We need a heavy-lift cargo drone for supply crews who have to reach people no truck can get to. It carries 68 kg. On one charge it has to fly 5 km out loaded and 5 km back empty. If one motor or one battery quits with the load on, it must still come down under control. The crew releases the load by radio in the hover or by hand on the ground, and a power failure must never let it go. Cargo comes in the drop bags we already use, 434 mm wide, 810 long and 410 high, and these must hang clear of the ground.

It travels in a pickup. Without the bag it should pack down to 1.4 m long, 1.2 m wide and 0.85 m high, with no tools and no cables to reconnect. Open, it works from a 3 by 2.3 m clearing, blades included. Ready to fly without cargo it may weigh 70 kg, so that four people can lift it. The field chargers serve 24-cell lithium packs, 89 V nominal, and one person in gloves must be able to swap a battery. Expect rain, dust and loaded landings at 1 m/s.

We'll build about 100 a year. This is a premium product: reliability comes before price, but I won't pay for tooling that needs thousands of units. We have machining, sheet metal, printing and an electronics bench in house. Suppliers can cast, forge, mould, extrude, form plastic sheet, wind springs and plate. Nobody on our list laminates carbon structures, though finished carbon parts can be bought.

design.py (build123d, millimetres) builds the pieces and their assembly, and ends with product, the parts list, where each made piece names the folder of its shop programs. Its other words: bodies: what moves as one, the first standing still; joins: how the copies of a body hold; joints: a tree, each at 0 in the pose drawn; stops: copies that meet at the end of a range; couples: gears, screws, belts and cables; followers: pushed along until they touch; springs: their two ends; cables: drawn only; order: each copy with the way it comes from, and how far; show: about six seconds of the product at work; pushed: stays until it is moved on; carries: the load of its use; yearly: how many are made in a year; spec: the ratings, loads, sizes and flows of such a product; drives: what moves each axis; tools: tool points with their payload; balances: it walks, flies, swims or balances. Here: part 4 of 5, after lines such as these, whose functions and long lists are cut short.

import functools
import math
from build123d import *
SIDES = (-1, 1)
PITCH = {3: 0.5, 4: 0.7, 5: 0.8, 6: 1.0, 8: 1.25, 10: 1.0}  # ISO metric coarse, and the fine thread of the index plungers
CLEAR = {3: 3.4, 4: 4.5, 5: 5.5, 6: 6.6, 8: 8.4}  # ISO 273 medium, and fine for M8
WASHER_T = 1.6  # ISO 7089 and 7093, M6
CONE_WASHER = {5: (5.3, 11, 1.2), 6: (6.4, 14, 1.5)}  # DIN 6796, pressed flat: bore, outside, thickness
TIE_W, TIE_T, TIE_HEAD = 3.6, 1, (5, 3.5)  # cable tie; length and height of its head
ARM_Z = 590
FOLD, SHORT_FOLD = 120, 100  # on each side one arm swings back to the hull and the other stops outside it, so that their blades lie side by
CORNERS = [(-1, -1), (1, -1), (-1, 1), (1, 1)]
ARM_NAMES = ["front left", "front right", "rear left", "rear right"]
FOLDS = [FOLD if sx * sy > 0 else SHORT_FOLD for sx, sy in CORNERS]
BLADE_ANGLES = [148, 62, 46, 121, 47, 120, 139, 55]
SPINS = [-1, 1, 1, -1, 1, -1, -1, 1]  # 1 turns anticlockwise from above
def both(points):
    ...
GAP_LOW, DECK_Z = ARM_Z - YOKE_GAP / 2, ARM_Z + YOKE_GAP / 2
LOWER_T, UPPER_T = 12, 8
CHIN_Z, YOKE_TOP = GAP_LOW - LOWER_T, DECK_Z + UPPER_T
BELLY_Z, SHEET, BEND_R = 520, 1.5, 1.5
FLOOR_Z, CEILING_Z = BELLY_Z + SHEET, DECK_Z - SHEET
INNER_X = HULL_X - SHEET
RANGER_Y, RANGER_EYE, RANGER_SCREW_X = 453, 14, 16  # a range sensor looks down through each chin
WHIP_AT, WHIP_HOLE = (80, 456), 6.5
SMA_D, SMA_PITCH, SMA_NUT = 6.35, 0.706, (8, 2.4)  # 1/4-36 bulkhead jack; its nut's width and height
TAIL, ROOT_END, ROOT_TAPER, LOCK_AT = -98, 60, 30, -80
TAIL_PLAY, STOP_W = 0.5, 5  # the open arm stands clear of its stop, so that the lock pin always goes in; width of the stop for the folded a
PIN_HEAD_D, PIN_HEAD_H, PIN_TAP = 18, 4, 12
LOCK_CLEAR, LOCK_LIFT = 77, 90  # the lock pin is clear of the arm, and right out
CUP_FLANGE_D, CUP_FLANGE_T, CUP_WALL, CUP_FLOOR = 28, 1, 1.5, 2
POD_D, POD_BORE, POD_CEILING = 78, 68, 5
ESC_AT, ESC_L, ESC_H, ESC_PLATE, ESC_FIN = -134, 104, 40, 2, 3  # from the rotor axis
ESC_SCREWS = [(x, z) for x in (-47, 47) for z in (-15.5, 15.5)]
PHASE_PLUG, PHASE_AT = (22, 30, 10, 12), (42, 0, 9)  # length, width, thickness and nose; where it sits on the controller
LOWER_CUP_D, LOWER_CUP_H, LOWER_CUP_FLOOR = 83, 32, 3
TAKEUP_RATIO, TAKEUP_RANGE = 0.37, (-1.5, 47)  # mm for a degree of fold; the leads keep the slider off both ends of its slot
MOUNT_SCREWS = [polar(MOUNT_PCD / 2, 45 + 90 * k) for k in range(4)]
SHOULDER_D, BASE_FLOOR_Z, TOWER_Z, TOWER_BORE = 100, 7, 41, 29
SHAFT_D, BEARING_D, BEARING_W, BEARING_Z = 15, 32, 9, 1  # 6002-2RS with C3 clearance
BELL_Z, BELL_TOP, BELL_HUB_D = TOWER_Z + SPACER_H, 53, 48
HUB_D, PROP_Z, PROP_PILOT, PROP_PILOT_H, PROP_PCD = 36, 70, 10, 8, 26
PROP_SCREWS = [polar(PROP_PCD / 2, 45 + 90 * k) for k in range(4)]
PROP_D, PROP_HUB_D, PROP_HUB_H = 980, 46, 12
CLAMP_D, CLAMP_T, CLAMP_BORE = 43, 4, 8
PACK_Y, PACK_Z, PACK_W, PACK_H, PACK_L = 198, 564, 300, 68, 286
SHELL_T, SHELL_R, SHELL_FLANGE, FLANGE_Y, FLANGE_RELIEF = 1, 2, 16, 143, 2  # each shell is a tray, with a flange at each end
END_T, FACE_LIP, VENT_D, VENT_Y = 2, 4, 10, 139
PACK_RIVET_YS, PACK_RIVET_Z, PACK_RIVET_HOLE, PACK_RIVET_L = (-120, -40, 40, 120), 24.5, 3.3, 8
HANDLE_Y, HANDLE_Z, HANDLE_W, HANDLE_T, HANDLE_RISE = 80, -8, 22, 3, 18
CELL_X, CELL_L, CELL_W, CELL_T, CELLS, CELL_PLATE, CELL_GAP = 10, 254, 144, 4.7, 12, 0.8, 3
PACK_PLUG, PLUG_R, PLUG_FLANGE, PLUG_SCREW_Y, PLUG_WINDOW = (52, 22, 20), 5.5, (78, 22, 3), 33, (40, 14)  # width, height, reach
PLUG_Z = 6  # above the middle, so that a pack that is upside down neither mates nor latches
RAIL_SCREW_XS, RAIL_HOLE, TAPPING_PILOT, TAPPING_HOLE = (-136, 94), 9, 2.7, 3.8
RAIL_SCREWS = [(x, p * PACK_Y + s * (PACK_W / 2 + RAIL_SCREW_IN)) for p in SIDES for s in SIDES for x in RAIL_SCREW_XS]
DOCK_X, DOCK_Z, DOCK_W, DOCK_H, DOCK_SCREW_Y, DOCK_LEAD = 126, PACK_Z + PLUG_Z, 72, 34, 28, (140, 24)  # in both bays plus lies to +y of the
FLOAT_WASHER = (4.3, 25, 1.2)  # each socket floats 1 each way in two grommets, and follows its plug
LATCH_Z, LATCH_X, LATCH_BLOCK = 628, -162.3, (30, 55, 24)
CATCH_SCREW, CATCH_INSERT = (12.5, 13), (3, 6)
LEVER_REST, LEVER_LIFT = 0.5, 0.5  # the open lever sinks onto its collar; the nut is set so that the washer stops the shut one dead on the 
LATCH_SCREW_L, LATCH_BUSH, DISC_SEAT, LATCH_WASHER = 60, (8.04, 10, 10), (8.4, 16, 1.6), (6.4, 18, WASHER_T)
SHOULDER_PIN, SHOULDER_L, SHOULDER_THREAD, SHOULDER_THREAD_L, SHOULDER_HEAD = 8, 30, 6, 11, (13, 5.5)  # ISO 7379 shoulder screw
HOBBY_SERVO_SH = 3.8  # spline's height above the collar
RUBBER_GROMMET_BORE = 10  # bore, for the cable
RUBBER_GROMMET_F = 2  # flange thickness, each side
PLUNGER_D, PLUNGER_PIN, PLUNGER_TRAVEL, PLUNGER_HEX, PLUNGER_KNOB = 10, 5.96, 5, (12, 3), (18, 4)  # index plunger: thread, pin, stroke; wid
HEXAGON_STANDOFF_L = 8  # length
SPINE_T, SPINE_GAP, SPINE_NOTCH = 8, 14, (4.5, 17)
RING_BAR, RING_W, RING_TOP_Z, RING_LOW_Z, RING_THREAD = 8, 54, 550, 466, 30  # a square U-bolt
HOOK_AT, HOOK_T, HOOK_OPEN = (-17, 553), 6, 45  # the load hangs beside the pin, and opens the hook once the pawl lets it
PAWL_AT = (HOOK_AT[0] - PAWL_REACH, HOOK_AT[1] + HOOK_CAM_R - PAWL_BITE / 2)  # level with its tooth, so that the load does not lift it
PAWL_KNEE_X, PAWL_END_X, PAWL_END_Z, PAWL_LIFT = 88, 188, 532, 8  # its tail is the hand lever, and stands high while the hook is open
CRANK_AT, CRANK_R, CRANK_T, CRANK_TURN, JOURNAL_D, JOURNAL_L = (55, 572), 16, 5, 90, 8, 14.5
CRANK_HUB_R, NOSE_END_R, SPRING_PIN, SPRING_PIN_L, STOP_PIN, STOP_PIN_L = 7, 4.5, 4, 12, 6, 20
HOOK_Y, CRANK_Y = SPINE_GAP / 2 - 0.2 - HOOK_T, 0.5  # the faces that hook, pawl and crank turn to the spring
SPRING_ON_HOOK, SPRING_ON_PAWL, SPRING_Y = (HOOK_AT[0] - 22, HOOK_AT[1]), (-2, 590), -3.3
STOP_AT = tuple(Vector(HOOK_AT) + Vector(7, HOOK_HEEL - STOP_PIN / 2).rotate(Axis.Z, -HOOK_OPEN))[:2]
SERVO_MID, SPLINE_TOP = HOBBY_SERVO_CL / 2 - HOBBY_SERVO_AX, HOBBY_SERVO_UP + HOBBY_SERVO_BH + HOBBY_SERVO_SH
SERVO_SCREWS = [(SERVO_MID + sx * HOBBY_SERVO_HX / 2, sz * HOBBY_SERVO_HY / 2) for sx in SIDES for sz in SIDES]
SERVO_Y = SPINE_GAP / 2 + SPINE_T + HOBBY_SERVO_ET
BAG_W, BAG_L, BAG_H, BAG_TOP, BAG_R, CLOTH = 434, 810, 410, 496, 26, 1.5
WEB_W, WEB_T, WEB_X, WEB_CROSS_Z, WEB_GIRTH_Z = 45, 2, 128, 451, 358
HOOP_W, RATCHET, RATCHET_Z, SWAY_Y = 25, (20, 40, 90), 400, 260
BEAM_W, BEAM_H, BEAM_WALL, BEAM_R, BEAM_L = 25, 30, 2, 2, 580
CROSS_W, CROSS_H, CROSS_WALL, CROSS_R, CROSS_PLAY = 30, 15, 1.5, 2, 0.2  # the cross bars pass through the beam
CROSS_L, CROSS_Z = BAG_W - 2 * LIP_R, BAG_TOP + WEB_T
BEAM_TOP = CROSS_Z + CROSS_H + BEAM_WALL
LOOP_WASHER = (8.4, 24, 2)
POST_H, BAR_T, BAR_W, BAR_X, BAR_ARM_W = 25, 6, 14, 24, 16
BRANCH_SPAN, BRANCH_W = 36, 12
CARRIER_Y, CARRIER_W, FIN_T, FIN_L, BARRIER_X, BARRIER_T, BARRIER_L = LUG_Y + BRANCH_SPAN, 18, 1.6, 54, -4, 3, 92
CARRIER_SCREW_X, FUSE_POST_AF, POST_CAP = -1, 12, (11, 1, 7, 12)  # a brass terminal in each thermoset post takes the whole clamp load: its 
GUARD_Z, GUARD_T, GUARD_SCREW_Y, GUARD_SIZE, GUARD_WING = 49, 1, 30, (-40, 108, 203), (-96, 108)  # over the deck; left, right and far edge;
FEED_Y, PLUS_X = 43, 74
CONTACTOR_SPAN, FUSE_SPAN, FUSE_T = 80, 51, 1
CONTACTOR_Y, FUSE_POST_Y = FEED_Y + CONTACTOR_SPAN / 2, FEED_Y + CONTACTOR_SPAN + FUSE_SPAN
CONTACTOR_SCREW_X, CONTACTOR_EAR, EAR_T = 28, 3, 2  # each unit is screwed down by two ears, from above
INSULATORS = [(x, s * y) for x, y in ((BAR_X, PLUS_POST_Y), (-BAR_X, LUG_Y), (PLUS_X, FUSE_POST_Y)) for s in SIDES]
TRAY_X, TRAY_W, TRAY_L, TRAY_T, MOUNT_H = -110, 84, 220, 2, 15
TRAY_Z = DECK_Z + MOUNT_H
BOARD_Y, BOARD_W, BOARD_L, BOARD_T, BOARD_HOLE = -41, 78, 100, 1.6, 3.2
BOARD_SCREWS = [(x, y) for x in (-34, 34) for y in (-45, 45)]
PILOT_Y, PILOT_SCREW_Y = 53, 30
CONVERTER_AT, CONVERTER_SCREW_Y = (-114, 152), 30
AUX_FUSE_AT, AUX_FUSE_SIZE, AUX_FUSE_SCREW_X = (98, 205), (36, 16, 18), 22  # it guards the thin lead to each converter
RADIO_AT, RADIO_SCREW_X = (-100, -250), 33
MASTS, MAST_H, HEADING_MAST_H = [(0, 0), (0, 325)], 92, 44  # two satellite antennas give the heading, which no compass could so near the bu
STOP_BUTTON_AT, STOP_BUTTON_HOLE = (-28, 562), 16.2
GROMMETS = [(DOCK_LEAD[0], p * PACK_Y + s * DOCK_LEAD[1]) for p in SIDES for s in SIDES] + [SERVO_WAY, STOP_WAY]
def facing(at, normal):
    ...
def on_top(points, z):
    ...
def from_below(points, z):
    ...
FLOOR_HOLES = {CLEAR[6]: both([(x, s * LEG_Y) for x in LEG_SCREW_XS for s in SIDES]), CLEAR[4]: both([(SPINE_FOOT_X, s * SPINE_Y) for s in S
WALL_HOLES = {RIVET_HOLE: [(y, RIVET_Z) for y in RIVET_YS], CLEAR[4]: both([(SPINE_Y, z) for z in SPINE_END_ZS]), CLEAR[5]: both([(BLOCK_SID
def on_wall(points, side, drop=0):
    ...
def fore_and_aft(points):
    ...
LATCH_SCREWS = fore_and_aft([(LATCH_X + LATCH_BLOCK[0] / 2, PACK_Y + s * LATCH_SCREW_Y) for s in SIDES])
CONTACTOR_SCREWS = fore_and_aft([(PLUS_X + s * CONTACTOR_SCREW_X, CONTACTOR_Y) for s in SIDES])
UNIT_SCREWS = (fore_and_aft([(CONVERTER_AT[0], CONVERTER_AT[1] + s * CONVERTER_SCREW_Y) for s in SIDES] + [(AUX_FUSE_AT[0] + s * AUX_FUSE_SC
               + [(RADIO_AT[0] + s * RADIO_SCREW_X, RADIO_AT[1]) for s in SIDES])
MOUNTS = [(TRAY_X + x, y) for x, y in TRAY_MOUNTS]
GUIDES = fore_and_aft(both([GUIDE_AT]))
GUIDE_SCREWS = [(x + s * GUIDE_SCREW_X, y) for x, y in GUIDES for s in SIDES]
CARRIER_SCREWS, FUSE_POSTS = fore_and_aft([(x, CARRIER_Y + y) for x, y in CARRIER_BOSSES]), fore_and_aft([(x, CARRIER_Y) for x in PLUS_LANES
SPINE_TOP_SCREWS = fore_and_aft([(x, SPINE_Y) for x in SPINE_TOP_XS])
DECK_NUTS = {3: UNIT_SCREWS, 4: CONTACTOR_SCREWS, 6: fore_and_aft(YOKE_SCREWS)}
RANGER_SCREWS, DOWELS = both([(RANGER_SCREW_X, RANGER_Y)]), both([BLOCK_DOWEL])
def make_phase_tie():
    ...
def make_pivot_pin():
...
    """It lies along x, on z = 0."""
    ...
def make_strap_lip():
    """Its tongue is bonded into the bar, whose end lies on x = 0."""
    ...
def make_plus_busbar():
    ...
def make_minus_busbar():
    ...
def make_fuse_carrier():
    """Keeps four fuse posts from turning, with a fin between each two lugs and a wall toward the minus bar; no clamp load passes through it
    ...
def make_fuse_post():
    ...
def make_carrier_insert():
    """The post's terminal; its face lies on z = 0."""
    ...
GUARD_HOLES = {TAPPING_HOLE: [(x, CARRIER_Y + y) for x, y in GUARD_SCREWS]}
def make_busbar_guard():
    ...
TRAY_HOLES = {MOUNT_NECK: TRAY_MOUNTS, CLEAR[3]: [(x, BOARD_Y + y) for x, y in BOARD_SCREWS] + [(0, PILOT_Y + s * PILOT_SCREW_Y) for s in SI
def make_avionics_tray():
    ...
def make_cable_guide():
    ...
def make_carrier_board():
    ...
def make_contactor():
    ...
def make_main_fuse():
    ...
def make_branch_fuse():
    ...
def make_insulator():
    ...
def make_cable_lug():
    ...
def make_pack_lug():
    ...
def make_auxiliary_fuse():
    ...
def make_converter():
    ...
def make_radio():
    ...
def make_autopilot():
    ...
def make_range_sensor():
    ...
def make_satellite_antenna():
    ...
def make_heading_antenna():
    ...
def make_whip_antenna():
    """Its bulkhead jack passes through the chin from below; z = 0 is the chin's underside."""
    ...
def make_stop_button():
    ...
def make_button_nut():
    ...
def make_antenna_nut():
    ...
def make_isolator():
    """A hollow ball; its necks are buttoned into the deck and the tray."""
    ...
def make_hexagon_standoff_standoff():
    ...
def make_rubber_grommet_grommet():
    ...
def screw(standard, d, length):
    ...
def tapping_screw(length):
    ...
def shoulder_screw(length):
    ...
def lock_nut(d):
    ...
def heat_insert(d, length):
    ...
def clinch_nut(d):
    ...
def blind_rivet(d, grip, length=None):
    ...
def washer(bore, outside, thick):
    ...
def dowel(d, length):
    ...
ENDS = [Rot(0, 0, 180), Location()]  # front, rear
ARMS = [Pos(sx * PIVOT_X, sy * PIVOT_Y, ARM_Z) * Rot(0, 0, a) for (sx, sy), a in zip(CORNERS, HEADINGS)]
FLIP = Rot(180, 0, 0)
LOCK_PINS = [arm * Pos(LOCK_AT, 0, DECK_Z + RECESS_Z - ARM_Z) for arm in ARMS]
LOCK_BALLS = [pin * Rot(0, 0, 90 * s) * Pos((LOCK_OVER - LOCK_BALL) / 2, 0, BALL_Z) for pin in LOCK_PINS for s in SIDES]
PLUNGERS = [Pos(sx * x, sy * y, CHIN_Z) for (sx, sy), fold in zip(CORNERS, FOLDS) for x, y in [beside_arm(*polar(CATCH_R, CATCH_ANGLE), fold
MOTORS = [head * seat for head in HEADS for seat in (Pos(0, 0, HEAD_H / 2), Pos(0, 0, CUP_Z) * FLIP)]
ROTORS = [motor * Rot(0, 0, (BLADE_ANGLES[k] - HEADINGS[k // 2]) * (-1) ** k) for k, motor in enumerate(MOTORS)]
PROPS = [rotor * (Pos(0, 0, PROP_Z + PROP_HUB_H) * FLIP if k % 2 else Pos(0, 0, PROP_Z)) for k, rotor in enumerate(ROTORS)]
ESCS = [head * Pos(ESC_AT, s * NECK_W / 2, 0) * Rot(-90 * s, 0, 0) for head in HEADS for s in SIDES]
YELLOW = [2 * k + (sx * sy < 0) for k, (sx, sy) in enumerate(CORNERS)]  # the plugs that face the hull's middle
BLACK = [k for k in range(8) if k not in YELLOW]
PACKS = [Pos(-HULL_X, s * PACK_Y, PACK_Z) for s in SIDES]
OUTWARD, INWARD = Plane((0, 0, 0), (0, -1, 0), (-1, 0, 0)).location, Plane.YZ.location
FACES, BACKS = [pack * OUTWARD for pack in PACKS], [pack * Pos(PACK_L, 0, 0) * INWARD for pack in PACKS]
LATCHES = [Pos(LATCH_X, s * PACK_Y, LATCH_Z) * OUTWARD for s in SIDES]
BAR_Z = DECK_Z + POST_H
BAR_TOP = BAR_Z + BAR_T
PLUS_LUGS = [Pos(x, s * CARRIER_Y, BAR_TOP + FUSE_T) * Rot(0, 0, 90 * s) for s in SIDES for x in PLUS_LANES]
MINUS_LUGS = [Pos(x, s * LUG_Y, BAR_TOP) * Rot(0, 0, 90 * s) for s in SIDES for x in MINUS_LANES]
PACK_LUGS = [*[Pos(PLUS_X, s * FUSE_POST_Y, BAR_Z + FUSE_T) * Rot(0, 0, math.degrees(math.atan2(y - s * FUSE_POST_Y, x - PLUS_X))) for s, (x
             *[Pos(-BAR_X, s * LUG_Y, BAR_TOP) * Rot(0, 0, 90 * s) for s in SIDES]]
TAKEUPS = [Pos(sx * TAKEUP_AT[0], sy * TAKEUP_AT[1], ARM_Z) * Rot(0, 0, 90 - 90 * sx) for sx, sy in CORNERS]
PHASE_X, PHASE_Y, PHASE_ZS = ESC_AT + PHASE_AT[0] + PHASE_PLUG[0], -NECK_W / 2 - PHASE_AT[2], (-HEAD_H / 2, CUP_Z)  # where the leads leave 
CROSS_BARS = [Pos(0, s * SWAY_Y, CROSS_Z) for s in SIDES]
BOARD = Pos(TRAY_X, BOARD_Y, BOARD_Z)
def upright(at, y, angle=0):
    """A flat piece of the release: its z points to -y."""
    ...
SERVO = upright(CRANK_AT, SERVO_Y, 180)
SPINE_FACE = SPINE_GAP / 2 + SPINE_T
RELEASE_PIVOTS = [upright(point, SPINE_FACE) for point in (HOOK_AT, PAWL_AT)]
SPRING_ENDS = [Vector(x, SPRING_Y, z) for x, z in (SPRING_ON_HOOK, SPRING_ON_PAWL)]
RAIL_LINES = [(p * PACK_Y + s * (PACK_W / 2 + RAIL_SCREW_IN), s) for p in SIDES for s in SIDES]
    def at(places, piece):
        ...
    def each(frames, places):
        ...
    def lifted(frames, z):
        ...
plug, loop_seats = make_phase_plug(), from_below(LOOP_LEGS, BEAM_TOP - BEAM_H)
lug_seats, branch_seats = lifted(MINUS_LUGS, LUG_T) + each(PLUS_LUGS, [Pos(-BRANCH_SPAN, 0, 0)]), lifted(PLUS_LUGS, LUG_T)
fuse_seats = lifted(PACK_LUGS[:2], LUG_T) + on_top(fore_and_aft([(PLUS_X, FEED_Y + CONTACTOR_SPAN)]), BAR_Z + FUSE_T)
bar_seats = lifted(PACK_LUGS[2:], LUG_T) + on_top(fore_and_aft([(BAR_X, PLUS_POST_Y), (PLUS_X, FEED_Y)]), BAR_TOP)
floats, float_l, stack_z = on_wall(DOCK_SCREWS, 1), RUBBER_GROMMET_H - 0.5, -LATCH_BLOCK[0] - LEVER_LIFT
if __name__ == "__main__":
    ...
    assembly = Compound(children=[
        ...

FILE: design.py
        *at(ESCS, make_speed_controller()),  # Speed controller
        *at(each(ESCS, on_top(ESC_SCREWS, ESC_PLATE)), screw("ISO7380", 3, 8)),  # Controller screw
        *at([ESCS[k] * PHASE_SOCKET for k in YELLOW], plug),  # Yellow phase plug
        *at([ESCS[k] * PHASE_SOCKET for k in BLACK], plug),  # Black phase plug
        *at(each(ESCS, [POWER_SOCKET]), make_power_plug()),  # Power plug
        *at([motor * Pos(PHASE_X + TIE_W / 2, PHASE_Y, PHASE_ZS[k % 2]) * Rot(0, 0, 180) for k, motor in enumerate(MOTORS)], make_phase_tie()),  # Phase tie
        *at(lifted(ARMS, YOKE_TOP - ARM_Z), make_pivot_pin()),  # Pivot pin
        *at(lifted(ARMS, CHIN_Z - ARM_Z - WASHER_T), washer(6.4, 18, WASHER_T)),  # Pivot washer
        *at(each(ARMS, from_below([(0, 0)], CHIN_Z - ARM_Z - WASHER_T)), screw("ISO7380", 6, 12)),  # Pivot screw
        *at(LOCK_PINS, make_lock_pin()),  # Lock pin
        *at(LOCK_BALLS, make_lock_ball()),  # Lock ball
        *at(PLUNGERS, make_fold_plunger()),  # Fold plunger
        *at(PLUNGERS, make_fold_plunger_pin()),  # Fold plunger pin
        *at(lifted(ARMS, YOKE_TOP - ARM_Z + PIN_HEAD_H), make_lug_cup()),  # Lug cup
        *at(lifted(ARMS, YOKE_TOP - ARM_Z + PIN_HEAD_H + CUP_FLOOR), screw("ISO7380", 6, 12)),  # Cover screw
        *at(MOTORS, make_motor_base()),  # Motor base
        *at([place for k, motor in enumerate(MOTORS) for place in each([motor], from_below(MOUNT_SCREWS, -LOWER_CUP_FLOOR if k % 2 else -POD_CEILING))], screw("ISO4762", 5, 16)),  # Motor screw
        *at(MOTORS, make_stator_core()),  # Stator core
        *at(MOTORS, make_stator_winding()),  # Stator winding
        *at(each(MOTORS, [Pos(0, 0, BEARING_Z), Pos(0, 0, TOWER_Z - BEARING_W)]), washer(21, BEARING_D, BEARING_W)),  # Bearing outer ring
        *at(each(ROTORS, [Pos(0, 0, BEARING_Z), Pos(0, 0, TOWER_Z - BEARING_W)]), washer(SHAFT_D, 20.4, BEARING_W)),  # Bearing inner ring
        *at(ROTORS, make_magnet_ring()),  # Magnet ring
        *at(ROTORS, make_motor_bell()),  # Motor bell
        *at(ROTORS, make_motor_shaft()),  # Motor shaft
        *at(lifted(ROTORS, BEARING_Z + BEARING_W), make_bearing_sleeve()),  # Bearing sleeve
        *at(lifted(ROTORS, TOWER_Z), make_bearing_spacer()),  # Bearing spacer
        *at(lifted(ROTORS, BEARING_Z - END_WASHER_T), make_end_washer()),  # End washer
        *at(each(ROTORS, from_below([(0, 0)], BEARING_Z - END_WASHER_T)), screw("ISO10642", 6, 12)),  # Shaft screw
        *at(lifted(ROTORS, BELL_TOP), make_propeller_hub()),  # Propeller hub
        *at([place for place, spin in zip(PROPS, SPINS) if spin > 0], make_propeller_ccw()),  # Propeller CCW
        *at([place for place, spin in zip(PROPS, SPINS) if spin < 0], make_propeller_cw()),  # Propeller CW
        *at(lifted(ROTORS, PROP_Z + PROP_HUB_H), make_clamp_plate()),  # Clamp plate
        *at(each(ROTORS, on_top(PROP_SCREWS, PROP_Z + PROP_HUB_H + CLAMP_T)), screw("ISO10642", 4, 40)),  # Propeller screw
        *at(each(PACKS, [Pos(PACK_L / 2, 0, -PACK_H / 2), Pos(PACK_L / 2, 0, PACK_H / 2) * FLIP]), make_pack_shell()),  # Pack shell
        *at(FACES, make_pack_face()),  # Pack face
        *at(BACKS, make_pack_back()),  # Pack back
        *at([place for ends in zip(FACES, BACKS) for place in each(ends, on_top(PACK_RIVETS, END_T))], blind_rivet(3.2, END_T + SHELL_T, PACK_RIVET_L)),  # Pack rivet
        *at(lifted(FACES, END_T), make_pack_catch()),  # Pack catch
        *at(each(FACES, from_below(CATCH_SCREWS, END_T)), heat_insert(*CATCH_INSERT)),  # Catch insert
        *at(each(FACES, from_below(CATCH_SCREWS, 0)), screw("ISO7380", 3, 8)),  # Catch screw
        *at(each(FACES, [Pos(0, HANDLE_Z, END_T)]), make_pack_handle()),  # Pack handle
        *at(each(FACES, from_below(HANDLE_SCREWS, 0)), clinch_nut(5)),  # Handle nut
        *at(each(FACES, on_top(HANDLE_SCREWS, END_T + HANDLE_T)), screw("ISO7380", 5, 8)),  # Handle screw
        *at(each(PACKS, [Pos(CELL_X, s * (CELL_W + CELL_GAP) / 2, 0) for s in SIDES]), make_cell_stack()),  # Cell stack
        *at(each(PACKS, [turn * Pos(CELL_X + CELL_L / 2, 0, SHELL_T - PACK_H / 2) for turn in (Location(), FLIP)]), make_pack_pad()),  # Pack pad
        *at(BACKS, make_battery_manager()),  # Battery manager
        *at(each(BACKS, [Pos(0, PLUG_Z, END_T)]), make_pack_plug()),  # Pack plug
        *at(each(BACKS, on_top(PLUG_SCREWS, END_T + PLUG_FLANGE[2])), screw("ISO7380", 4, 12)),  # Plug screw
        *at([Pos(INNER_X - RUBBER_GROMMET_F, s * PACK_Y, DOCK_Z) * INWARD for s in SIDES], make_pack_socket()),  # Pack socket
        *at(floats, make_rubber_grommet_grommet()),  # Socket grommet
        *at(lifted(floats, -SHEET - RUBBER_GROMMET_F), washer(FLOAT_WASHER[0], RUBBER_GROMMET_BORE, float_l)),  # Socket sleeve
        *at(lifted(floats, float_l - SHEET - RUBBER_GROMMET_F), washer(*FLOAT_WASHER)),  # Socket washer
        *at(lifted(floats, float_l - SHEET - RUBBER_GROMMET_F + FLOAT_WASHER[2]), screw("ISO7380", 4, 14)),  # Socket screw
        *at([Pos(RAIL_MID, y, FLOOR_Z) * Rot(0, 0, 90 - 90 * s) for y, s in RAIL_LINES], make_lower_rail()),  # Lower rail
        *at([Pos(RAIL_MID, y, CEILING_Z) * Rot(0, 0, 90 + 90 * s) * FLIP for y, s in RAIL_LINES], make_upper_rail()),  # Upper rail
        *at(from_below(RAIL_SCREWS, BELLY_Z) + on_top(RAIL_SCREWS, DECK_Z), screw("ISO7380", 3, 8)),  # Rail screw
        *at([Pos(LATCH_X, s * PACK_Y, DECK_Z) for s in SIDES], make_latch_block()),  # Latch block
        *at(from_below(LATCH_SCREWS, CEILING_Z), screw("ISO7380", 4, 10)),  # Latch block screw
        *at(LATCHES, make_latch_gasket()),  # Latch gasket
        *at(each(LATCHES, [Pos(0, 0, -LATCH_BUSH[2]), Pos(0, 0, DISC_BORE_L - LATCH_BLOCK[0] + 0.5)]), washer(*LATCH_BUSH)),  # Latch bush
        *at(lifted(LATCHES, LEVER_FACE), make_latch_lever()),  # Latch lever
        *at(lifted(LATCHES, LEVER_REST), make_latch_collar()),  # Latch collar
        *at(lifted(LATCHES, -LATCH_BLOCK[0]), shoulder_screw(LATCH_SCREW_L)),  # Latch screw
        *at(lifted(LATCHES, stack_z + LATCH_SPRING_L), washer(*DISC_SEAT)),  # Spring seat
        *at(lifted(LATCHES, stack_z), make_latch_spring()),  # Latch spring
        *at(lifted(LATCHES, stack_z - WASHER_T), washer(*LATCH_WASHER)),  # Latch washer
        *at(each(LATCHES, from_below([(0, 0)], stack_z - WASHER_T)), lock_nut(SHOULDER_THREAD)),  # Latch nut
        *at(RELEASE_PIVOTS, shoulder_screw(SHOULDER_L)),  # Shoulder screw
        upright((0, SPINE_MID), SPINE_FACE) * make_servo_spine(),  # Servo spine-1
        upright((0, SPINE_MID), -SPINE_GAP / 2) * make_journal_spine(),  # Journal spine-1
        *at(from_below(FLOOR_HOLES[CLEAR[4]], BELLY_Z) + on_wall(WALL_HOLES[CLEAR[4]], -1) + on_wall(WALL_HOLES[CLEAR[4]], 1) + on_top(SPINE_TOP_SCREWS, DECK_Z), screw("ISO7380", 4, 10)),  # Spine screw
        upright(HOOK_AT, HOOK_Y + HOOK_T) * make_hook(),  # Hook-1
        upright(PAWL_AT, HOOK_Y + HOOK_T) * make_release_pawl(),  # Release pawl-1
        *at([upright(point, HOOK_Y - 0.1) for point in (HOOK_AT, PAWL_AT)], make_hook_spacer()),  # Hook spacer
        *at(each(RELEASE_PIVOTS, [FLIP]), lock_nut(SHOULDER_THREAD)),  # Pivot nut
        upright(STOP_AT, STOP_PIN_L - SPINE_FACE) * dowel(STOP_PIN, STOP_PIN_L),  # Stop pin-1
        *at([upright(point, SPRING_PIN_L + 0.5 - SPINE_GAP / 2) for point in (SPRING_ON_HOOK, SPRING_ON_PAWL)], dowel(SPRING_PIN, SPRING_PIN_L)),  # Spring pin
        facing(SPRING_ENDS[0], SPRING_ENDS[1] - SPRING_ENDS[0]) * Pos(0, 0, -SPRING_PIN / 2) * make_pawl_spring(),  # Pawl spring-1
        upright(CRANK_AT, CRANK_Y, 180) * make_release_crank(),  # Release crank-1
        SERVO * make_hobby_servo_case(),  # Servo case-1
        SERVO * make_hobby_servo_output(),  # Servo output-1
        SERVO * make_hobby_servo_lead(),  # Servo lead-1
        *at(each([upright(CRANK_AT, SERVO_Y)], from_below(SERVO_SCREWS, 0)), screw("ISO7380", 3, 8)),  # Servo screw
        upright(CRANK_AT, CRANK_Y - JOURNAL_L) * screw("ISO4762", 3, 20),  # Crank screw-1
        *at(on_top(fore_and_aft(both([(WEB_X, SWAY_Y)])), BELLY_Z), make_sway_pad()),  # Sway pad
        Pos(0, 0, BAG_TOP) * make_cargo_bag(),  # Cargo bag-1
        Pos(0, 0, BAG_TOP) * make_bag_harness(),  # Bag harness-1
        Pos(0, 0, RING_LOW_Z) * make_lifting_loop(),  # Lifting loop-1
        *at(loop_seats, washer(*LOOP_WASHER)),  # Loop washer
        *at(lifted(loop_seats, LOOP_WASHER[2]), lock_nut(RING_BAR)),  # Loop nut
        Pos(0, 0, BEAM_TOP) * make_spreader_beam(),  # Spreader beam-1
        *at(CROSS_BARS, make_spreader_bar()),  # Spreader bar
        *at(on_top(SPREADER_RIVETS, BEAM_TOP), blind_rivet(4, BEAM_WALL + CROSS_WALL)),  # Spreader rivet
        *at(each(each(CROSS_BARS, ENDS), [Pos(CROSS_L / 2, 0, 0)]), make_strap_lip()),  # Strap lip
        Pos(BAR_X, 0, BAR_Z) * make_plus_busbar(),  # Plus busbar-1
        Pos(-BAR_X, 0, BAR_Z) * make_minus_busbar(),  # Minus busbar-1
        *at(on_top(INSULATORS, DECK_Z), make_insulator()),  # Insulator
        *at(from_below(INSULATORS, CEILING_Z), screw("ISO7380", 6, 10)),  # Insulator screw
        *at([Pos(PLUS_X, s * CONTACTOR_Y, DECK_Z) for s in SIDES], make_contactor()),  # Contactor
        *at(on_top(CONTACTOR_SCREWS, DECK_Z + CONTACTOR_EAR), screw("ISO7380", 4, 8)),  # Contactor screw
        *at([Pos(PLUS_X, s * (FUSE_POST_Y - FUSE_SPAN / 2), BAR_Z) for s in SIDES], make_main_fuse()),  # Main fuse
        *at(on_top(fore_and_aft([(0, CARRIER_Y)]), DECK_Z), make_fuse_carrier()),  # Fuse carrier
        *at(from_below(CARRIER_SCREWS, CEILING_Z), tapping_screw(9.5)),  # Carrier screw
        *at(on_top(FUSE_POSTS, DECK_Z), make_fuse_post()),  # Fuse post
        *at(on_top(FUSE_POSTS, BAR_TOP), make_carrier_insert()),  # Carrier insert
        *at(from_below(FUSE_POSTS, CEILING_Z), screw("ISO7380", 5, 8)),  # Fuse post screw
        *at(each(PLUS_LUGS, [Pos(-BRANCH_SPAN / 2, 0, -FUSE_T) * Rot(0, 0, 90)]), make_branch_fuse()),  # Branch fuse
        *at(PLUS_LUGS + MINUS_LUGS, make_cable_lug()),  # Cable lug
        *at(PACK_LUGS, make_pack_lug()),  # Pack lug
        *at(lug_seats + branch_seats, washer(*CONE_WASHER[5])),  # Lug washer
        *at(fuse_seats + bar_seats, washer(*CONE_WASHER[6])),  # Busbar washer
        *at(lifted(lug_seats, CONE_WASHER[5][2]), screw("ISO4762", 5, 10)),  # Lug screw
        *at(lifted(branch_seats, CONE_WASHER[5][2]), screw("ISO4762", 5, 12)),  # Branch screw
        *at(lifted(fuse_seats, CONE_WASHER[6][2]), screw("ISO4762", 6, 12)),  # Fuse screw
        *at(lifted(bar_seats, CONE_WASHER[6][2]), screw("ISO4762", 6, 16)),  # Busbar screw
        *at([Pos(0, 0, DECK_Z + GUARD_Z + GUARD_T) * FLIP, Pos(0, 0, DECK_Z + GUARD_Z)], make_busbar_guard()),  # Busbar guard
        *at(on_top(fore_and_aft(GUARD_HOLES[TAPPING_HOLE]), DECK_Z + GUARD_Z + GUARD_T), tapping_screw(9.5)),  # Guard screw
        *at(on_top(fore_and_aft([CONVERTER_AT]), DECK_Z), make_converter()),  # Converter

        *at(on_top(fore_and_aft([AUX_FUSE_AT]), DECK_Z), make_auxiliary_fuse()),  # Auxiliary fuse
        Pos(*RADIO_AT, DECK_Z) * make_radio(),  # Radio-1
        *at(on_top(UNIT_SCREWS, DECK_Z + EAR_T), screw("ISO7380", 3, 6)),  # Unit screw
        Pos(*MASTS[0], DECK_Z) * make_satellite_antenna(),  # Satellite antenna-1
        Pos(*MASTS[1], DECK_Z) * make_heading_antenna(),  # Heading antenna-1
        *at(from_below(MASTS, CEILING_Z), screw("ISO7380", 5, 8)),  # Mast screw
        *at(on_top(MOUNTS, DECK_Z), make_isolator()),  # Isolator
        Pos(TRAY_X, 0, TRAY_Z) * make_avionics_tray(),  # Avionics tray-1
        *at(each([BOARD], on_top(BOARD_SCREWS, -HEXAGON_STANDOFF_L)), make_hexagon_standoff_standoff()),  # Standoff
        BOARD * make_carrier_board(),  # Carrier board-1
        *at(each([BOARD], on_top(BOARD_SCREWS, BOARD_T)), screw("ISO7380", 3, 5)),  # Board screw
        Pos(TRAY_X, PILOT_Y, TRAY_Z + TRAY_T) * make_autopilot(),  # Autopilot-1
        *at(each([Pos(TRAY_X, 0, 0)], from_below(TRAY_HOLES[CLEAR[3]], TRAY_Z)), screw("ISO7380", 3, 6)),  # Tray screw
        *at(each(ENDS, [Pos(0, RANGER_Y, GAP_LOW)]), make_range_sensor()),  # Range sensor
        *at(each(ENDS, from_below(RANGER_SCREWS, CHIN_Z)), screw("ISO7380", 3, 16)),  # Sensor screw
        *at(each(ENDS, [Pos(*WHIP_AT, CHIN_Z)]), make_whip_antenna()),  # Whip antenna
        *at(each(ENDS, from_below([WHIP_AT], GAP_LOW)), make_antenna_nut()),  # Antenna nut
        *at(on_wall([STOP_BUTTON_AT], 1), make_stop_button()),  # Stop button
        *at(lifted(on_wall([STOP_BUTTON_AT], 1), -SHEET), make_button_nut()),  # Stop button nut
        *at(on_top(GUIDES, DECK_Z), make_cable_guide()),  # Cable guide
        *at(from_below(GUIDE_SCREWS, CEILING_Z), tapping_screw(9.5)),  # Guide screw
        *at(on_top(GROMMETS, DECK_Z), make_rubber_grommet_grommet()),  # Grommet
    ])


# ---------------------------------------------------------------- the product
def copies(name, count, group=0):
    """The group-th run of count copies of a piece."""
    return [f"{name}-{group * count + k + 1}" for k in range(count)]


def one(name, k=0):
    return f"{name}-{k + 1}"


def point(place, x=0, y=0, z=0):
    return [round(v, 3) for v in (place * Pos(x, y, z)).position]


def way(place, x=0, y=0, z=0):
    return [round(v, 5) for v in (place * Pos(x, y, z)).position - place.position]


def made(name, material, finish, **more):
    return {name: {"folder": name.lower().replace(" ", "_"), "material": material, "finish": finish, **more}}


def bought(name, sold_as, material, finish, grams, **more):
    return {name: {"bought": sold_as, "material": material, "finish": finish, "grams": grams, **more}}


def nuts(d, points, z0, z1):
    return [{"male": False, "d": d, "pitch": PITCH[d], "from": [x, y, z0], "to": [x, y, z1]} for x, y in points]


ALU, SHEET_ALU, STAINLESS, BLACK_ALU = "aluminium 6061-T6", "aluminium 5052-H32", "stainless steel 420", "#151517 paint"
MOTOR_KIT = "frameless outrunner motor 130 x 20, 36 slots, 42 poles, 65 rpm/V, 120 V, 4.5 kW, 8.5 kW peak"
RELEASE_SERVO = "hobby servo standard 65 g, digital, 270 deg, 3.2 N m"
CARGO_SLING = "cargo sling of 45 mm webbing, with two 25 mm ratchet hoops of 5 kN each"
FUSE_TERMINAL = "terminal post 31 mm, 12 across flats, glass-filled thermoset V-0, with a moulded-in brass M5 terminal and an M5 insert"
STOP_SWITCH = "panel push button 16 mm, latching, raised, two poles, 3 A"
BALL_LOCK_PIN = "ball lock pin 12 x 75, button head with ring, stainless, 62 kN double shear"
INDEX_PLUNGER = "index plunger M10x1, short, with a flat knob, pin 6, travel 5, spring 5 to 14 N"
PACK_CURRENT = "120 V 350 A, 600 A for 30 s"
SOFT_RIVET, LARGE_WASHER, CABLE_TIE = "blind rivet ISO 15977 4 x 8, aluminium", "large washer ISO 7093 M6 x 18", "cable tie 3.6 x 140, nylon, 180 N"
SHOULDER_THREADS = [{"male": True, "d": SHOULDER_THREAD, "pitch": PITCH[SHOULDER_THREAD], "from": [0, 0, 0], "to": [0, 0, -SHOULDER_THREAD_L]}]
STANDARD = {"Yoke screw": "ISO4762 M6x16", "Yoke washer": "ISO7089 M6", "Yoke nut": "CLINCH M6", "Yoke dowel": "ISO2338 6x16", "Block screw": "ISO4762 M6x70", "Wall screw": "ISO7380 M5x12", "Post screw": "ISO4762 M5x70",
            "Grille screw": "ISO7380 M3x8", "Leg screw": "ISO4762 M6x45", "Leg washer": "ISO7089 M6", "Tube screw": "ISO7380 M4x6", "Pod screw": "ISO7380 M4x8", "Controller screw": "ISO7380 M3x8",
            "Pivot screw": "ISO7380 M6x12", "Cover screw": "ISO7380 M6x12", "Motor screw": "ISO4762 M5x16", "Shaft screw": "ISO10642 M6x12", "Propeller screw": "ISO10642 M4x40",
            "Catch insert": "INSERT M3x6", "Catch screw": "ISO7380 M3x8", "Handle screw": "ISO7380 M5x8", "Handle nut": "CLINCH M5", "Plug screw": "ISO7380 M4x12", "Socket screw": "ISO7380 M4x14", "Rail screw": "ISO7380 M3x8",
            "Latch block screw": "ISO7380 M4x10", "Spine screw": "ISO7380 M4x10", "Pivot nut": "ISO7040 M6", "Stop pin": "ISO2338 6x20", "Spring pin": "ISO2338 4x12", "Servo screw": "ISO7380 M3x8",
            "Crank screw": "ISO4762 M3x20", "Insulator screw": "ISO7380 M6x10", "Mast screw": "ISO7380 M5x8", "Contactor screw": "ISO7380 M4x8", "Contactor nut": "CLINCH M4",
            "Carrier screw": "TAPPING 3.5x9.5", "Fuse post screw": "ISO7380 M5x8", "Guard screw": "TAPPING 3.5x9.5", "Guide screw": "TAPPING 3.5x9.5", "Lug screw": "ISO4762 M5x10", "Branch screw": "ISO4762 M5x12",
            "Fuse screw": "ISO4762 M6x12", "Busbar screw": "ISO4762 M6x16", "Unit screw": "ISO7380 M3x6", "Unit nut": "CLINCH M3", "Board screw": "ISO7380 M3x5",
            "Tray screw": "ISO7380 M3x6", "Sensor screw": "ISO7380 M3x16", "Bearing outer ring": "BEARING 6002", "Bearing inner ring": "BEARING 6002", "Lid screw": "ISO4762 M4x50", "Neck screw": "ISO7380 M6x8",
            "Spring seat": "ISO7089 M8", "Latch nut": "ISO7040 M6", "Loop nut": "ISO7040 M8"}
# Every screw in a metal thread is set with medium threadlocker, which is not listed among the joins
FINISHES = {"Controller screw": "blackened steel", "Propeller screw": "blackened steel", "Tube screw": "blackened steel", "Catch insert": "brass"}
PIECES = {
    **made("Hull", SHEET_ALU, BLACK_ALU), **made("Deck", SHEET_ALU, "aluminium"), **made("Stringer", "aluminium 6063-T6", "aluminium"), **made("Cover", "ASA", "#7c7c82 plastic"), **made("Hatch", "ASA", "#68686e plastic"),
    **made("Lower yoke", ALU, BLACK_ALU), **made("Upper yoke", ALU, BLACK_ALU), **made("Corner block", ALU, BLACK_ALU), **made("Short fold block", ALU, BLACK_ALU),
    **made("Nose post", ALU, BLACK_ALU), **made("Grille", SHEET_ALU, "aluminium"), **made("Leg hoop", ALU, "aluminium"), **made("Leg socket", ALU, "aluminium"), **made("Leg plug", ALU, "aluminium"),
    **made("Arm tube", ALU, BLACK_ALU), **made("Root sleeve", ALU, BLACK_ALU), **made("Pin sleeve", ALU, "aluminium"), **made("Cable saddle", "PA12", "black plastic"), **made("Arm head", ALU, BLACK_ALU),
    **made("Lower cup", ALU, "aluminium"), **made("Pivot pin", STAINLESS, "stainless steel"), **made("Lug cup", ALU, BLACK_ALU),
    **made("Motor base", ALU, BLACK_ALU), **made("Motor bell", ALU, BLACK_ALU), **made("Motor shaft", STAINLESS, "stainless steel"), **made("End washer", ALU, "aluminium"),
    **made("Bearing sleeve", ALU, "aluminium"), **made("Bearing spacer", ALU, "aluminium"), **made("Propeller hub", ALU, "aluminium"), **made("Clamp plate", ALU, BLACK_ALU),
    **made("Pack shell", SHEET_ALU, "aluminium"), **made("Pack face", SHEET_ALU, BLACK_ALU), **made("Pack back", SHEET_ALU, "aluminium"), **made("Pack catch", "PA12", "black plastic"),
    **made("Pack pad", "foam", "dark grey foam"), **made("Lower rail", "acetal (POM)", "white plastic"), **made("Upper rail", "acetal (POM)", "white plastic"),
    **made("Latch block", ALU, "aluminium"), **made("Latch gasket", "foam", "black foam"), **made("Nose seal", "foam", "black foam"), **made("Latch lever", ALU, "#b0231c paint"), **made("Latch collar", "acetal (POM)", "white plastic"),
    **made("Servo spine", ALU, "aluminium"), **made("Journal spine", ALU, "aluminium"), **made("Hook", STAINLESS, "stainless steel"), **made("Release pawl", STAINLESS, "stainless steel"),
    **made("Pawl spring", "stainless steel 304", "stainless steel"), **made("Release crank", "aluminium 7075-T6", "aluminium"), **made("Hook spacer", "acetal (POM)", "white plastic"),
    **made("Plus busbar", "copper", "tin"), **made("Minus busbar", "copper", "tin"), **made("Fuse carrier", "PA12", "black plastic"), **made("Busbar guard", "PC V0", "clear"),
    **made("Avionics tray", SHEET_ALU, "aluminium"), **made("Carrier board", "FR4", "green"), **made("Cable guide", "PA12", "black plastic"),
    **made("Lead tray", "PA12", "black plastic"), **made("Lead lid", "acetal (POM)", "black plastic"), **made("Lead roller", "PA12", "black plastic"), **made("Lead slider", "PA12", "black plastic"),
    **made("Lead spring", "stainless steel 304", "stainless steel"), **made("Spreader beam", ALU, BLACK_ALU), **made("Spreader bar", ALU, BLACK_ALU), **made("Strap lip", "PA12", "black plastic"),
    **{name: {"bought": standard, "finish": FINISHES.get(name, "stainless steel")} for name, standard in STANDARD.items()},
    **bought("Hatch rivet", "blind rivet ISO 15977 3 x 8, aluminium", "aluminium", "dark grey paint", 0.35, set=True),
    **bought("Deck rivet", "blind rivet ISO 15983 4 x 8, stainless", "stainless steel 304", "stainless steel", 1.5, set=True),
    **bought("Stringer rivet", SOFT_RIVET, "aluminium", "aluminium", 0.6, set=True), **bought("Spreader rivet", SOFT_RIVET, "aluminium", "aluminium", 0.6, set=True),
    **bought("Pack rivet", "blind rivet ISO 15973 3.2 x 8, closed end, aluminium, grip 2 to 3.5", "aluminium", "aluminium", 0.4, set=True),
    **bought("Rim seal", "self-adhesive EPDM foam strip 6 x 2, cut 704 long", "foam", "black foam", 1.3),
    **bought("Sway pad", "self-adhesive cellular polyurethane pad 40 x 80 x 10, 0.05 MPa at 30%", "foam", "black foam", 8),
    **bought("Skid boot", "cellular polyurethane skid buffer for 25 mm tube, 50 long, 36 thick", "foam", "black rubber", 44),
    **bought("Fold bush", "flanged plain bush 12 x 14 x 12, flange 20, plastic", "filled pa6 with solid lubricant", "dark grey plastic", 0.94),
    **bought("Pivot washer", LARGE_WASHER, "stainless steel 304", "stainless steel", 2.8), **bought("Neck washer", LARGE_WASHER, "stainless steel 304", "stainless steel", 2.8),
    **bought("Latch washer", LARGE_WASHER, "stainless steel 304", "stainless steel", 2.8), **bought("Loop washer", "large washer ISO 7093 M8 x 24", "stainless steel 304", "stainless steel", 6.3),
    **bought("Socket washer", "penny washer M4, 25 x 1.2", "stainless steel 304", "stainless steel", 4.5), **bought("Socket sleeve", "round spacer M4 x 5, bore 4.3, outside 10", "aluminium", "aluminium", 0.9),
    **bought("Socket grommet", "rubber grommet for a 20 mm hole, 20 x 10, 1.5 mm panel", "rubber", "black rubber", 2.3, flexible=True),
    **bought("Lug washer", "conical spring washer DIN 6796 M5", "spring steel", "zinc steel", 0.7), **bought("Busbar washer", "conical spring washer DIN 6796 M6", "spring steel", "zinc steel", 1.4),
    **bought("Lead tie", CABLE_TIE, "pa66", "black plastic", 0.5, flexible=True), **bought("Phase tie", CABLE_TIE, "pa66", "white plastic", 0.4, flexible=True),
    **bought("Latch bush", "wrapped composite bush 8 x 10 x 10", "mild steel strip with sintered bronze and PTFE lining", "tin", 2.12),
    **bought("Latch spring", "8 disc springs DIN 2093 B 16 x 8.2 x 0.6, stacked alternately, free length 8.4, 180 N/mm", "spring steel 51CrV4", "blackened steel", 5.6),
    **bought("Lock pin", BALL_LOCK_PIN, "stainless steel 304", "stainless steel", 87), **bought("Lock ball", BALL_LOCK_PIN, "hardened stainless steel", "stainless steel", 0.4),
    **bought("Fold plunger", INDEX_PLUNGER, "stainless steel 304", "stainless steel", 7, threads=[{"male": True, "d": PLUNGER_D, "pitch": PITCH[PLUNGER_D], "from": [0, 0, 0], "to": [0, 0, LOWER_T]}]),
    **bought("Fold plunger pin", INDEX_PLUNGER, "hardened stainless pin with a pa6 knob", "black plastic", 8),
    **bought("Shoulder screw", "shoulder screw 8 x 30, M6, ISO 7379, stainless", "stainless steel 304", "stainless steel", 20, threads=SHOULDER_THREADS),
    **bought("Latch screw", "shoulder screw 8 x 60, M6, ISO 7379, 12.9", "hardened alloy steel", "blackened steel", 31, threads=SHOULDER_THREADS),
    **bought("Stator core", MOTOR_KIT, "laminated silicon steel", "dark grey paint", 510), **bought("Stator winding", MOTOR_KIT, "copper, varnished", "copper", 320),
    **bought("Magnet ring", MOTOR_KIT, "steel ring with neodymium magnets", "#121214 paint", 405),
    **bought("Propeller CCW", "carbon propeller 38.6 x 12 inch, anticlockwise", "carbon fibre on a foam core", "#a4a4ac paint", 270),
    **bought("Propeller CW", "carbon propeller 38.6 x 12 inch, clockwise", "carbon fibre on a foam core", "#a4a4ac paint", 270),
    **bought("Speed controller", "brushless speed controller 120 V 130 A, sensorless, opto-isolated PWM input, potted in a finned case", "aluminium", "#121214 paint", 170),
    **bought("Yellow phase plug", "keyed three-pole motor plug 130 A", "pa6", "#e0c030 plastic", 22), **bought("Black phase plug", "keyed three-pole motor plug 130 A", "pa6", "black plastic", 22),
    **bought("Power plug", "keyed plug, two poles 130 A and two signal pins", "pa6", "black plastic", 16),
    **bought("Cell stack", "lithium polymer stack 12S 44.4 V 22 Ah 25C, between insulating plates, with thermistor", "lithium polymer pouch cells", "aluminium", 4320),
    **bought("Battery manager", f"battery protection and balancing unit 24S, {PACK_CURRENT}, with output switch and thermistor inputs", "potted board", "green", 220, threads=nuts(4, PLUG_SCREWS, 0, -10)),
    **bought("Pack plug", f"touch-safe blind-mate battery plug, two poles, data and a bridged pair of short interlock pins, {PACK_CURRENT}", "pa6, glass-filled", "black plastic", 60),
    **bought("Pack socket", f"touch-safe blind-mate battery socket with floating contacts, two poles, data and interlock, {PACK_CURRENT}", "pa6, glass-filled", "black plastic", 120,
             threads=nuts(4, both([(DOCK_SCREW_Y, 0)]), 0, -10)),
    **bought("Pack handle", "strap handle, 160 between screws, steel core in black PVC, 300 N", "pvc on a steel strip", "black plastic", 35),
    **bought("Servo case", RELEASE_SERVO, "pa6, glass-filled", "black plastic", 63.8),
    **bought("Servo output", RELEASE_SERVO, "brass", "brass", 1.2, threads=nuts(3, [(0, 0)], SPLINE_TOP, SPLINE_TOP - HOBBY_SERVO_SH - 1)),
    **bought("Servo lead", RELEASE_SERVO, "copper wire in pvc", "red plastic", 0.2),
    **bought("Cargo bag", "cargo drop bag 140 litres", "fabric", "#34353b fabric", 750, prop=True), **bought("Bag harness", CARGO_SLING, "fabric", "#c4c7cc fabric", 690),
    **bought("Lifting loop", "square U-bolt M8, 54 between centres, 88 high, class 8.8", "steel", "zinc steel", 83,
             threads=[{"male": True, "d": RING_BAR, "pitch": PITCH[RING_BAR], "from": [x, y, 0], "to": [x, y, RING_THREAD]} for x, y in LOOP_LEGS]),
    **bought("Fuse post", FUSE_TERMINAL, "bakelite", "#8a2a1c plastic", 8, threads=nuts(5, [(0, 0)], 0, 9)),
    **bought("Carrier insert", FUSE_TERMINAL, "brass", "brass", 2.5, threads=nuts(5, [(0, 0)], 0, -POST_CAP[1] - POST_CAP[3])),
    **bought("Insulator", "standoff insulator 25 mm, M6 inserts", "bakelite", "#8a2a1c plastic", 12, threads=nuts(6, [(0, 0)], 0, 11) + nuts(6, [(0, 0)], POST_H, POST_H - 11)),
    **bought("Contactor", f"DC contactor {PACK_CURRENT}, coil 12 V 2 W, with precharge", "pa6, glass-filled", "black plastic", 230, threads=nuts(6, fore_and_aft([(0, CONTACTOR_SPAN / 2)]), POST_H, POST_H - 12)),
    **bought("Main fuse", "bolt-down fuse 125 V 400 A", "copper", "tin", 15), **bought("Branch fuse", "bolt-down fuse 125 V 125 A", "copper", "tin", 5),
    **bought("Cable lug", "crimp cable lug 10 mm2, M5", "copper", "tin", 4), **bought("Pack lug", "crimp cable lug 35 mm2, M6", "copper", "tin", 16),
    **bought("Auxiliary fuse", "fuse 125 V 3 A in a covered holder", "pa6", "black plastic", 12),
    **bought("Converter", "DC converter 120 V to 12 V 8 A, fused input, with a 1:25 monitor of its input voltage", "aluminium", "blue paint", 60),
    **bought("Radio", "data radio 12 V 3 W, two antenna ports", "aluminium", "dark grey paint", 55),
    **bought("Autopilot", "autopilot 5 V 3 W, two supply inputs, two CAN ports, three inertial units and barometer", "aluminium", "orange paint", 75, threads=nuts(3, fore_and_aft([(0, PILOT_SCREW_Y)]), 0, 6)),
    **bought("Range sensor", "laser range sensor 5 V 0.6 W, 40 m, serial", "abs", "black plastic", 14, threads=nuts(3, both([(RANGER_SCREW_X, 0)]), 0, 6)),
    **bought("Satellite antenna", "satellite receiver with antenna on a 92 mm mast, moving base, 5 V 0.5 W", "abs", "white plastic", 50, threads=nuts(5, [(0, 0)], 0, 11)),
    **bought("Heading antenna", "satellite receiver with antenna on a 44 mm mast, heading from a moving base, 5 V 0.5 W", "abs", "white plastic", 44, threads=nuts(5, [(0, 0)], 0, 11)),
    **bought("Whip antenna", "whip antenna 900 MHz on an SMA bulkhead jack", "brass", "black plastic", 9, threads=[{"male": True, "d": SMA_D, "pitch": SMA_PITCH, "from": [0, 0, 6], "to": [0, 0, LOWER_T + 9]}]),
    **bought("Antenna nut", "SMA panel nut 1/4-36", "brass", "brass", 0.5, threads=[{"male": False, "d": SMA_D, "pitch": SMA_PITCH, "from": [0, 0, 0], "to": [0, 0, -SMA_NUT[1]]}]),
    **bought("Stop button", STOP_SWITCH, "stainless steel 304", "stainless steel", 16, threads=[{"male": True, "d": 16, "pitch": 1, "from": [0, 0, 0], "to": [0, 0, -14]}]),
    **bought("Stop button nut", "panel nut M16 x 1", "brass", "nickel", 2.5, threads=[{"male": False, "d": 16, "pitch": 1, "from": [0, 0, 0], "to": [0, 0, -3]}]),
    **bought("Isolator", "hollow silicone damping ball 16 x 15 for 7 mm holes, 0.5 N/mm, for 40 to 100 g", "silicone", "blue rubber", 1.2, flexible=True),
    **bought("Standoff", "hexagon standoff M3 x 8, female-female, 5.5 across flats, brass", "brass", "brass", 1.41, threads=nuts(3, [(0, 0)], 0, HEXAGON_STANDOFF_L)),
    **bought("Grommet", "split rubber grommet for a 20 mm hole, 20 x 10, 1.5 mm panel", "rubber", "black rubber", 2.3, flexible=True),
}

ROTOR_NAMES = [f"{arm} {level} rotor" for arm in ARM_NAMES for level in ("upper", "lower")]
BALL_NAMES = [f"{arm} lock ball {n}" for arm in ARM_NAMES for n in (1, 2)]
PACK_NAMES = ["front", "rear"]
PROP_COPIES = [one("Propeller CCW" if spin > 0 else "Propeller CW", SPINS[:k].count(spin)) for k, spin in enumerate(SPINS)]
PLUG_COPIES = [one("Yellow phase plug" if k in YELLOW else "Black phase plug", k // 2) for k in range(8)]
BLOCK_COPIES = [one("Corner block" if fold == FOLD else "Short fold block", k // 2) for k, fold in enumerate(FOLDS)]
DOWEL_COPIES = [copies("Yoke dowel", 2, k) for k in (1, 0, 2, 3)]
DECK_NUT_COPIES = [copy for name, d in (("Unit nut", 3), ("Contactor nut", 4), ("Yoke nut", 6)) for copy in copies(name, len(DECK_NUTS[d]))]


def gather(k, *names):
    """The copies of unit k: a name stands for one copy, (name, count) for several."""
    return [copy for name in names for copy in (copies(*name, k) if isinstance(name, tuple) else [one(name, k)])]


BODIES = {
    "frame": ["Hull-1"],
    **{f"{arm} arm": gather(k, "Arm tube", "Root sleeve", "Cable saddle", ("Pin sleeve", 2), ("Fold bush", 4), "Arm head", "Tube screw", "Lower cup", ("Pod screw", 4), ("Speed controller", 2), ("Controller screw", 8),
                            "Yellow phase plug", "Black phase plug", ("Power plug", 2), ("Motor base", 2), ("Motor screw", 8), ("Stator core", 2), ("Stator winding", 2), ("Bearing outer ring", 4),
                            "Lead tie", ("Phase tie", 2), ("Neck washer", 2), ("Neck screw", 2))
       for k, arm in enumerate(ARM_NAMES)},
    **{name: gather(k, ("Bearing inner ring", 2), "Magnet ring", "Motor bell", "Motor shaft", "Bearing sleeve", "Bearing spacer", "End washer", "Shaft screw", "Propeller hub", "Clamp plate", ("Propeller screw", 4)) + [PROP_COPIES[k]]
       for k, name in enumerate(ROTOR_NAMES)},
    **{f"{arm} lock": [one("Lock pin", k)] for k, arm in enumerate(ARM_NAMES)},
    **{name: [one("Lock ball", k)] for k, name in enumerate(BALL_NAMES)},
    **{f"{arm} catch": [one("Fold plunger pin", k)] for k, arm in enumerate(ARM_NAMES)},
    **{f"{arm} take-up": gather(k, "Lead slider", "Lead roller") for k, arm in enumerate(ARM_NAMES)},
    **{f"{end} latch": gather(k, "Latch lever", "Latch screw", "Latch collar", "Latch washer", "Latch nut") for k, end in enumerate(PACK_NAMES)},
    **{f"{end} battery": gather(k, ("Pack shell", 2), "Pack face", "Pack back", ("Pack rivet", 16), "Pack catch", ("Catch insert", 2), ("Catch screw", 2), "Pack handle", ("Handle nut", 2), ("Handle screw", 2), ("Cell stack", 2),
                                ("Pack pad", 2), "Battery manager", "Pack plug", ("Plug screw", 2)) for k, end in enumerate(PACK_NAMES)},
    "crank": ["Release crank-1", "Servo output-1", "Crank screw-1"], "pawl": ["Release pawl-1", "Spring pin-2"], "hook": ["Hook-1", "Spring pin-1"],
    "load": gather(0, "Cargo bag", "Bag harness", "Lifting loop", ("Loop washer", 2), ("Loop nut", 2), "Spreader beam", ("Spreader bar", 2), ("Spreader rivet", 4), ("Strap lip", 4)),
}

JOINS = [
    *[join for k in range(4) for join in (
        [one("Root sleeve", k), one("Arm tube", k), "glue"], [one("Arm head", k), one("Arm tube", k), "glue"], [one("Cable saddle", k), one("Root sleeve", k), "glue"],
        *[[sleeve, one(wall, k), "glue"] for sleeve in copies("Pin sleeve", 2, k) for wall in ("Root sleeve", "Arm tube")],
        *[[bush, one("Pin sleeve", 2 * k + i % 2), "press"] for i, bush in enumerate(copies("Fold bush", 4, k))], *[[pin, BLOCK_COPIES[k], "press"] for pin in DOWEL_COPIES[k]],
        [one("Leg plug", k), one("Leg hoop", k // 2), "glue"], [one("Skid boot", k), one("Leg hoop", k // 2), "glue"], [one("Sway pad", k), "Hull-1", "glue"],
        [one("Lead roller", k), one("Lead slider", k), "snap"], [one("Lead tie", k), one("Cable saddle", k), "tie"], [one("Lead tie", 4 + k), one("Lead tray", k // 2), "tie"],
        [one("Latch bush", k), one("Latch block", k // 2), "press"], [one("Strap lip", k), one("Spreader bar", k // 2), "glue"])],
    *[join for k in range(8) for join in (
        [one("Stator core", k), one("Motor base", k), "glue"], [one("Magnet ring", k), one("Motor bell", k), "glue"], [one("Motor shaft", k), one("Motor bell", k), "press"],
        *[[ring, one("Motor base", k), "glue"] for ring in copies("Bearing outer ring", 2, k)], *[[ring, one("Motor shaft", k), "press"] for ring in copies("Bearing inner ring", 2, k)],
        *[[plug, one("Speed controller", k), "press"] for plug in (PLUG_COPIES[k], one("Power plug", k))])],  # each plug latches in its socket and comes out by hand
    *[join for k in range(2) for join in (
        *[[pad, shell, "glue"] for pad, shell in zip(copies("Pack pad", 2, k), copies("Pack shell", 2, k))], *[[stack, pad, "glue"] for stack in copies("Cell stack", 2, k) for pad in copies("Pack pad", 2, k)],
        *[[nut, one("Pack face", k), "press"] for nut in copies("Handle nut", 2, k)], *[[nut, one("Pack catch", k), "press"] for nut in copies("Catch insert", 2, k)],
        [one("Latch gasket", k), one("Latch block", k), "glue"], [one("Rim seal", k), "Deck-1", "glue"], [one("Nose seal", k), one("Upper yoke", k), "glue"], [one("Latch lever", k), one("Latch screw", k), "glue"])],
    *[[nut, "Deck-1", "press"] for nut in DECK_NUT_COPIES],
    ["Hatch-1", "Cover-1", "glue"],  # the bead of sealant under the rivets
    ["Stop pin-1", "Journal spine-1", "press"], ["Spring pin-1", "Hook-1", "glue"], ["Spring pin-2", "Release pawl-1", "glue"],
]

UP, DOWN, RIGHT, LEFT, BACK, FRONT = [0, 0, 1], [0, 0, -1], [1, 0, 0], [-1, 0, 0], [0, 1, 0], [0, -1, 0]
OPEN_STOP = -round(math.degrees(math.asin(TAIL_PLAY / -TAIL)), 2)
DROP = BAG_TOP - BAG_H - WEB_T


def pressed(k):
    """A lock pin's button is held down, and its balls sink."""
    return {name: BALL_SINK for name in BALL_NAMES[2 * k:2 * k + 2]}


def stowed(k):
    """The turns that lay an arm's two propellers fore and aft, once it is folded."""
    sx, sy = CORNERS[k]
    return {ROTOR_NAMES[i]: round((SPINS[i] * (90 + sx * sy * FOLDS[k] - BLADE_ANGLES[i]) + 90) % 180 - 90) for i in (2 * k, 2 * k + 1)}


JOINTS = [
    # A lock pin that is out goes back into its arm's own bore while the arm is folded
    *[{"name": f"{arm} lock", "type": "slide", "on": "frame", "moves": f"{arm} lock", "at": point(ARMS[k], LOCK_AT), "axis": UP, "range": [0, LOCK_LIFT], "comes_out": True,
       "after": pressed(k), "holds_by": [one("Lock ball", 2 * k), one("Lower yoke", k // 2)]} for k, arm in enumerate(ARM_NAMES)],
    *[{"name": name, "type": "slide", "on": f"{ARM_NAMES[k // 2]} lock", "moves": name, "at": point(LOCK_BALLS[k]), "axis": way(LOCK_BALLS[k], -1), "range": [0, BALL_SINK]} for k, name in enumerate(BALL_NAMES)],
    *[{"name": f"{arm} catch", "type": "slide", "on": "frame", "moves": f"{arm} catch", "at": point(PLUNGERS[k]), "axis": UP, "range": [-PLUNGER_OUT, PLUNGER_TRAVEL - PLUNGER_OUT]} for k, arm in enumerate(ARM_NAMES)],
    *[{"name": f"{arm} fold", "type": "hinge", "on": "frame", "moves": f"{arm} arm", "at": point(ARMS[k]), "axis": [0, 0, -CORNERS[k][0] * CORNERS[k][1]], "range": [OPEN_STOP, FOLDS[k]],
       "after": {**pressed(k), f"{arm} lock": LOCK_CLEAR, **stowed(k)}, "holds_by": [one("Lock pin", k), one("Fold bush", 4 * k + 1)]} for k, arm in enumerate(ARM_NAMES)],
    *[{"name": f"{arm} take-up", "type": "slide", "on": "frame", "moves": f"{arm} take-up", "at": point(TAKEUPS[k]), "axis": way(TAKEUPS[k], 1), "range": list(TAKEUP_RANGE)} for k, arm in enumerate(ARM_NAMES)],
    *[{"name": name, "type": "hinge", "on": f"{ARM_NAMES[k // 2]} arm", "moves": name, "at": point(MOTORS[k]), "axis": [0, 0, SPINS[k]]} for k, name in enumerate(ROTOR_NAMES)],
    *[{"name": f"{end} latch", "type": "turn-slide", "on": "frame", "moves": f"{end} latch", "at": point(LATCHES[k]), "axis": LEFT, "range": {"slide": [-LEVER_REST, LEVER_LIFT]},
       "holds_by": [one("Latch lever", k), one("Pack catch", k)]} for k, end in enumerate(PACK_NAMES)],
    *[{"name": f"{end} battery", "type": "slide", "on": "frame", "moves": f"{end} battery", "at": point(PACKS[k]), "axis": LEFT, "range": [0, PACK_L + 30], "comes_out": True,
       "after": {f"{end} latch.turn": 90}, "holds_by": [one("Latch lever", k), one("Pack catch", k)]} for k, end in enumerate(PACK_NAMES)],
    {"name": "release", "type": "hinge", "on": "frame", "moves": "crank", "at": point(SERVO), "axis": BACK, "range": [0, CRANK_TURN]},
    {"name": "pawl", "type": "hinge", "on": "frame", "moves": "pawl", "at": point(upright(PAWL_AT, 0)), "axis": FRONT, "range": [0, PAWL_LIFT]},
    {"name": "hook", "type": "hinge", "on": "frame", "moves": "hook", "at": point(upright(HOOK_AT, 0)), "axis": BACK, "range": [0, HOOK_OPEN], "after": {"release": CRANK_TURN},
     "holds_by": ["Release pawl-1", "Hook-1"]},
    {"name": "drop", "type": "slide", "on": "frame", "moves": "load", "at": [0, 0, RING_TOP_Z], "axis": DOWN, "range": [0, DROP], "comes_out": True, "after": {"release": CRANK_TURN},
     "holds_by": "load"},
]


def put(names, start, travel):
    return {"put": [names] if isinstance(names, str) else names, "from": start, "travel": travel}


def tied(*names):
    return {"put": list(names), "in_place": "tied"}


def motor_steps(k):
    def at_base(names, z, travel):
        return put(names, way(MOTORS[k], z=z), travel)
    outer, inner = copies("Bearing outer ring", 2, k), copies("Bearing inner ring", 2, k)
    return [
        {"group": f"bell {k + 1}", "steps": [{"put": [one("Motor bell", k)]}, at_base(one("Motor shaft", k), 1, 60), at_base(one("Magnet ring", k), -1, 40), at_base(one("Bearing spacer", k), -1, 50)]},
        {"group": f"motor {k + 1}", "steps": [{"put": [one("Motor base", k)]}, at_base([outer[0], inner[0]], -1, 20), at_base(one("Bearing sleeve", k), 1, 40), at_base([outer[1], inner[1]], 1, 20),
                                              at_base(gather(k, "Stator core", "Stator winding"), 1, 40), at_base(f"@bell {k + 1}", 1, 50), at_base(one("End washer", k), -1, 15), at_base(one("Shaft screw", k), -1, 25)]}]


def controller_steps(i):
    """Its power plug is drawn out of the bay and pushed on, and the controller then goes in."""
    return [{"group": f"controller {i + 1}", "steps": [{"put": [one("Speed controller", i)]}, put(one("Power plug", i), way(ESCS[i], -1), 20)]},
            put(f"@controller {i + 1}", way(ESCS[i], z=1), 30), put(copies("Controller screw", 4, i), way(ESCS[i], z=1), 20),
            {"put": [PLUG_COPIES[i]], "path": [way(ESCS[i], PHASE_PLUG[3] + 1), way(ESCS[i], z=40)]}, tied(one("Phase tie", i))]
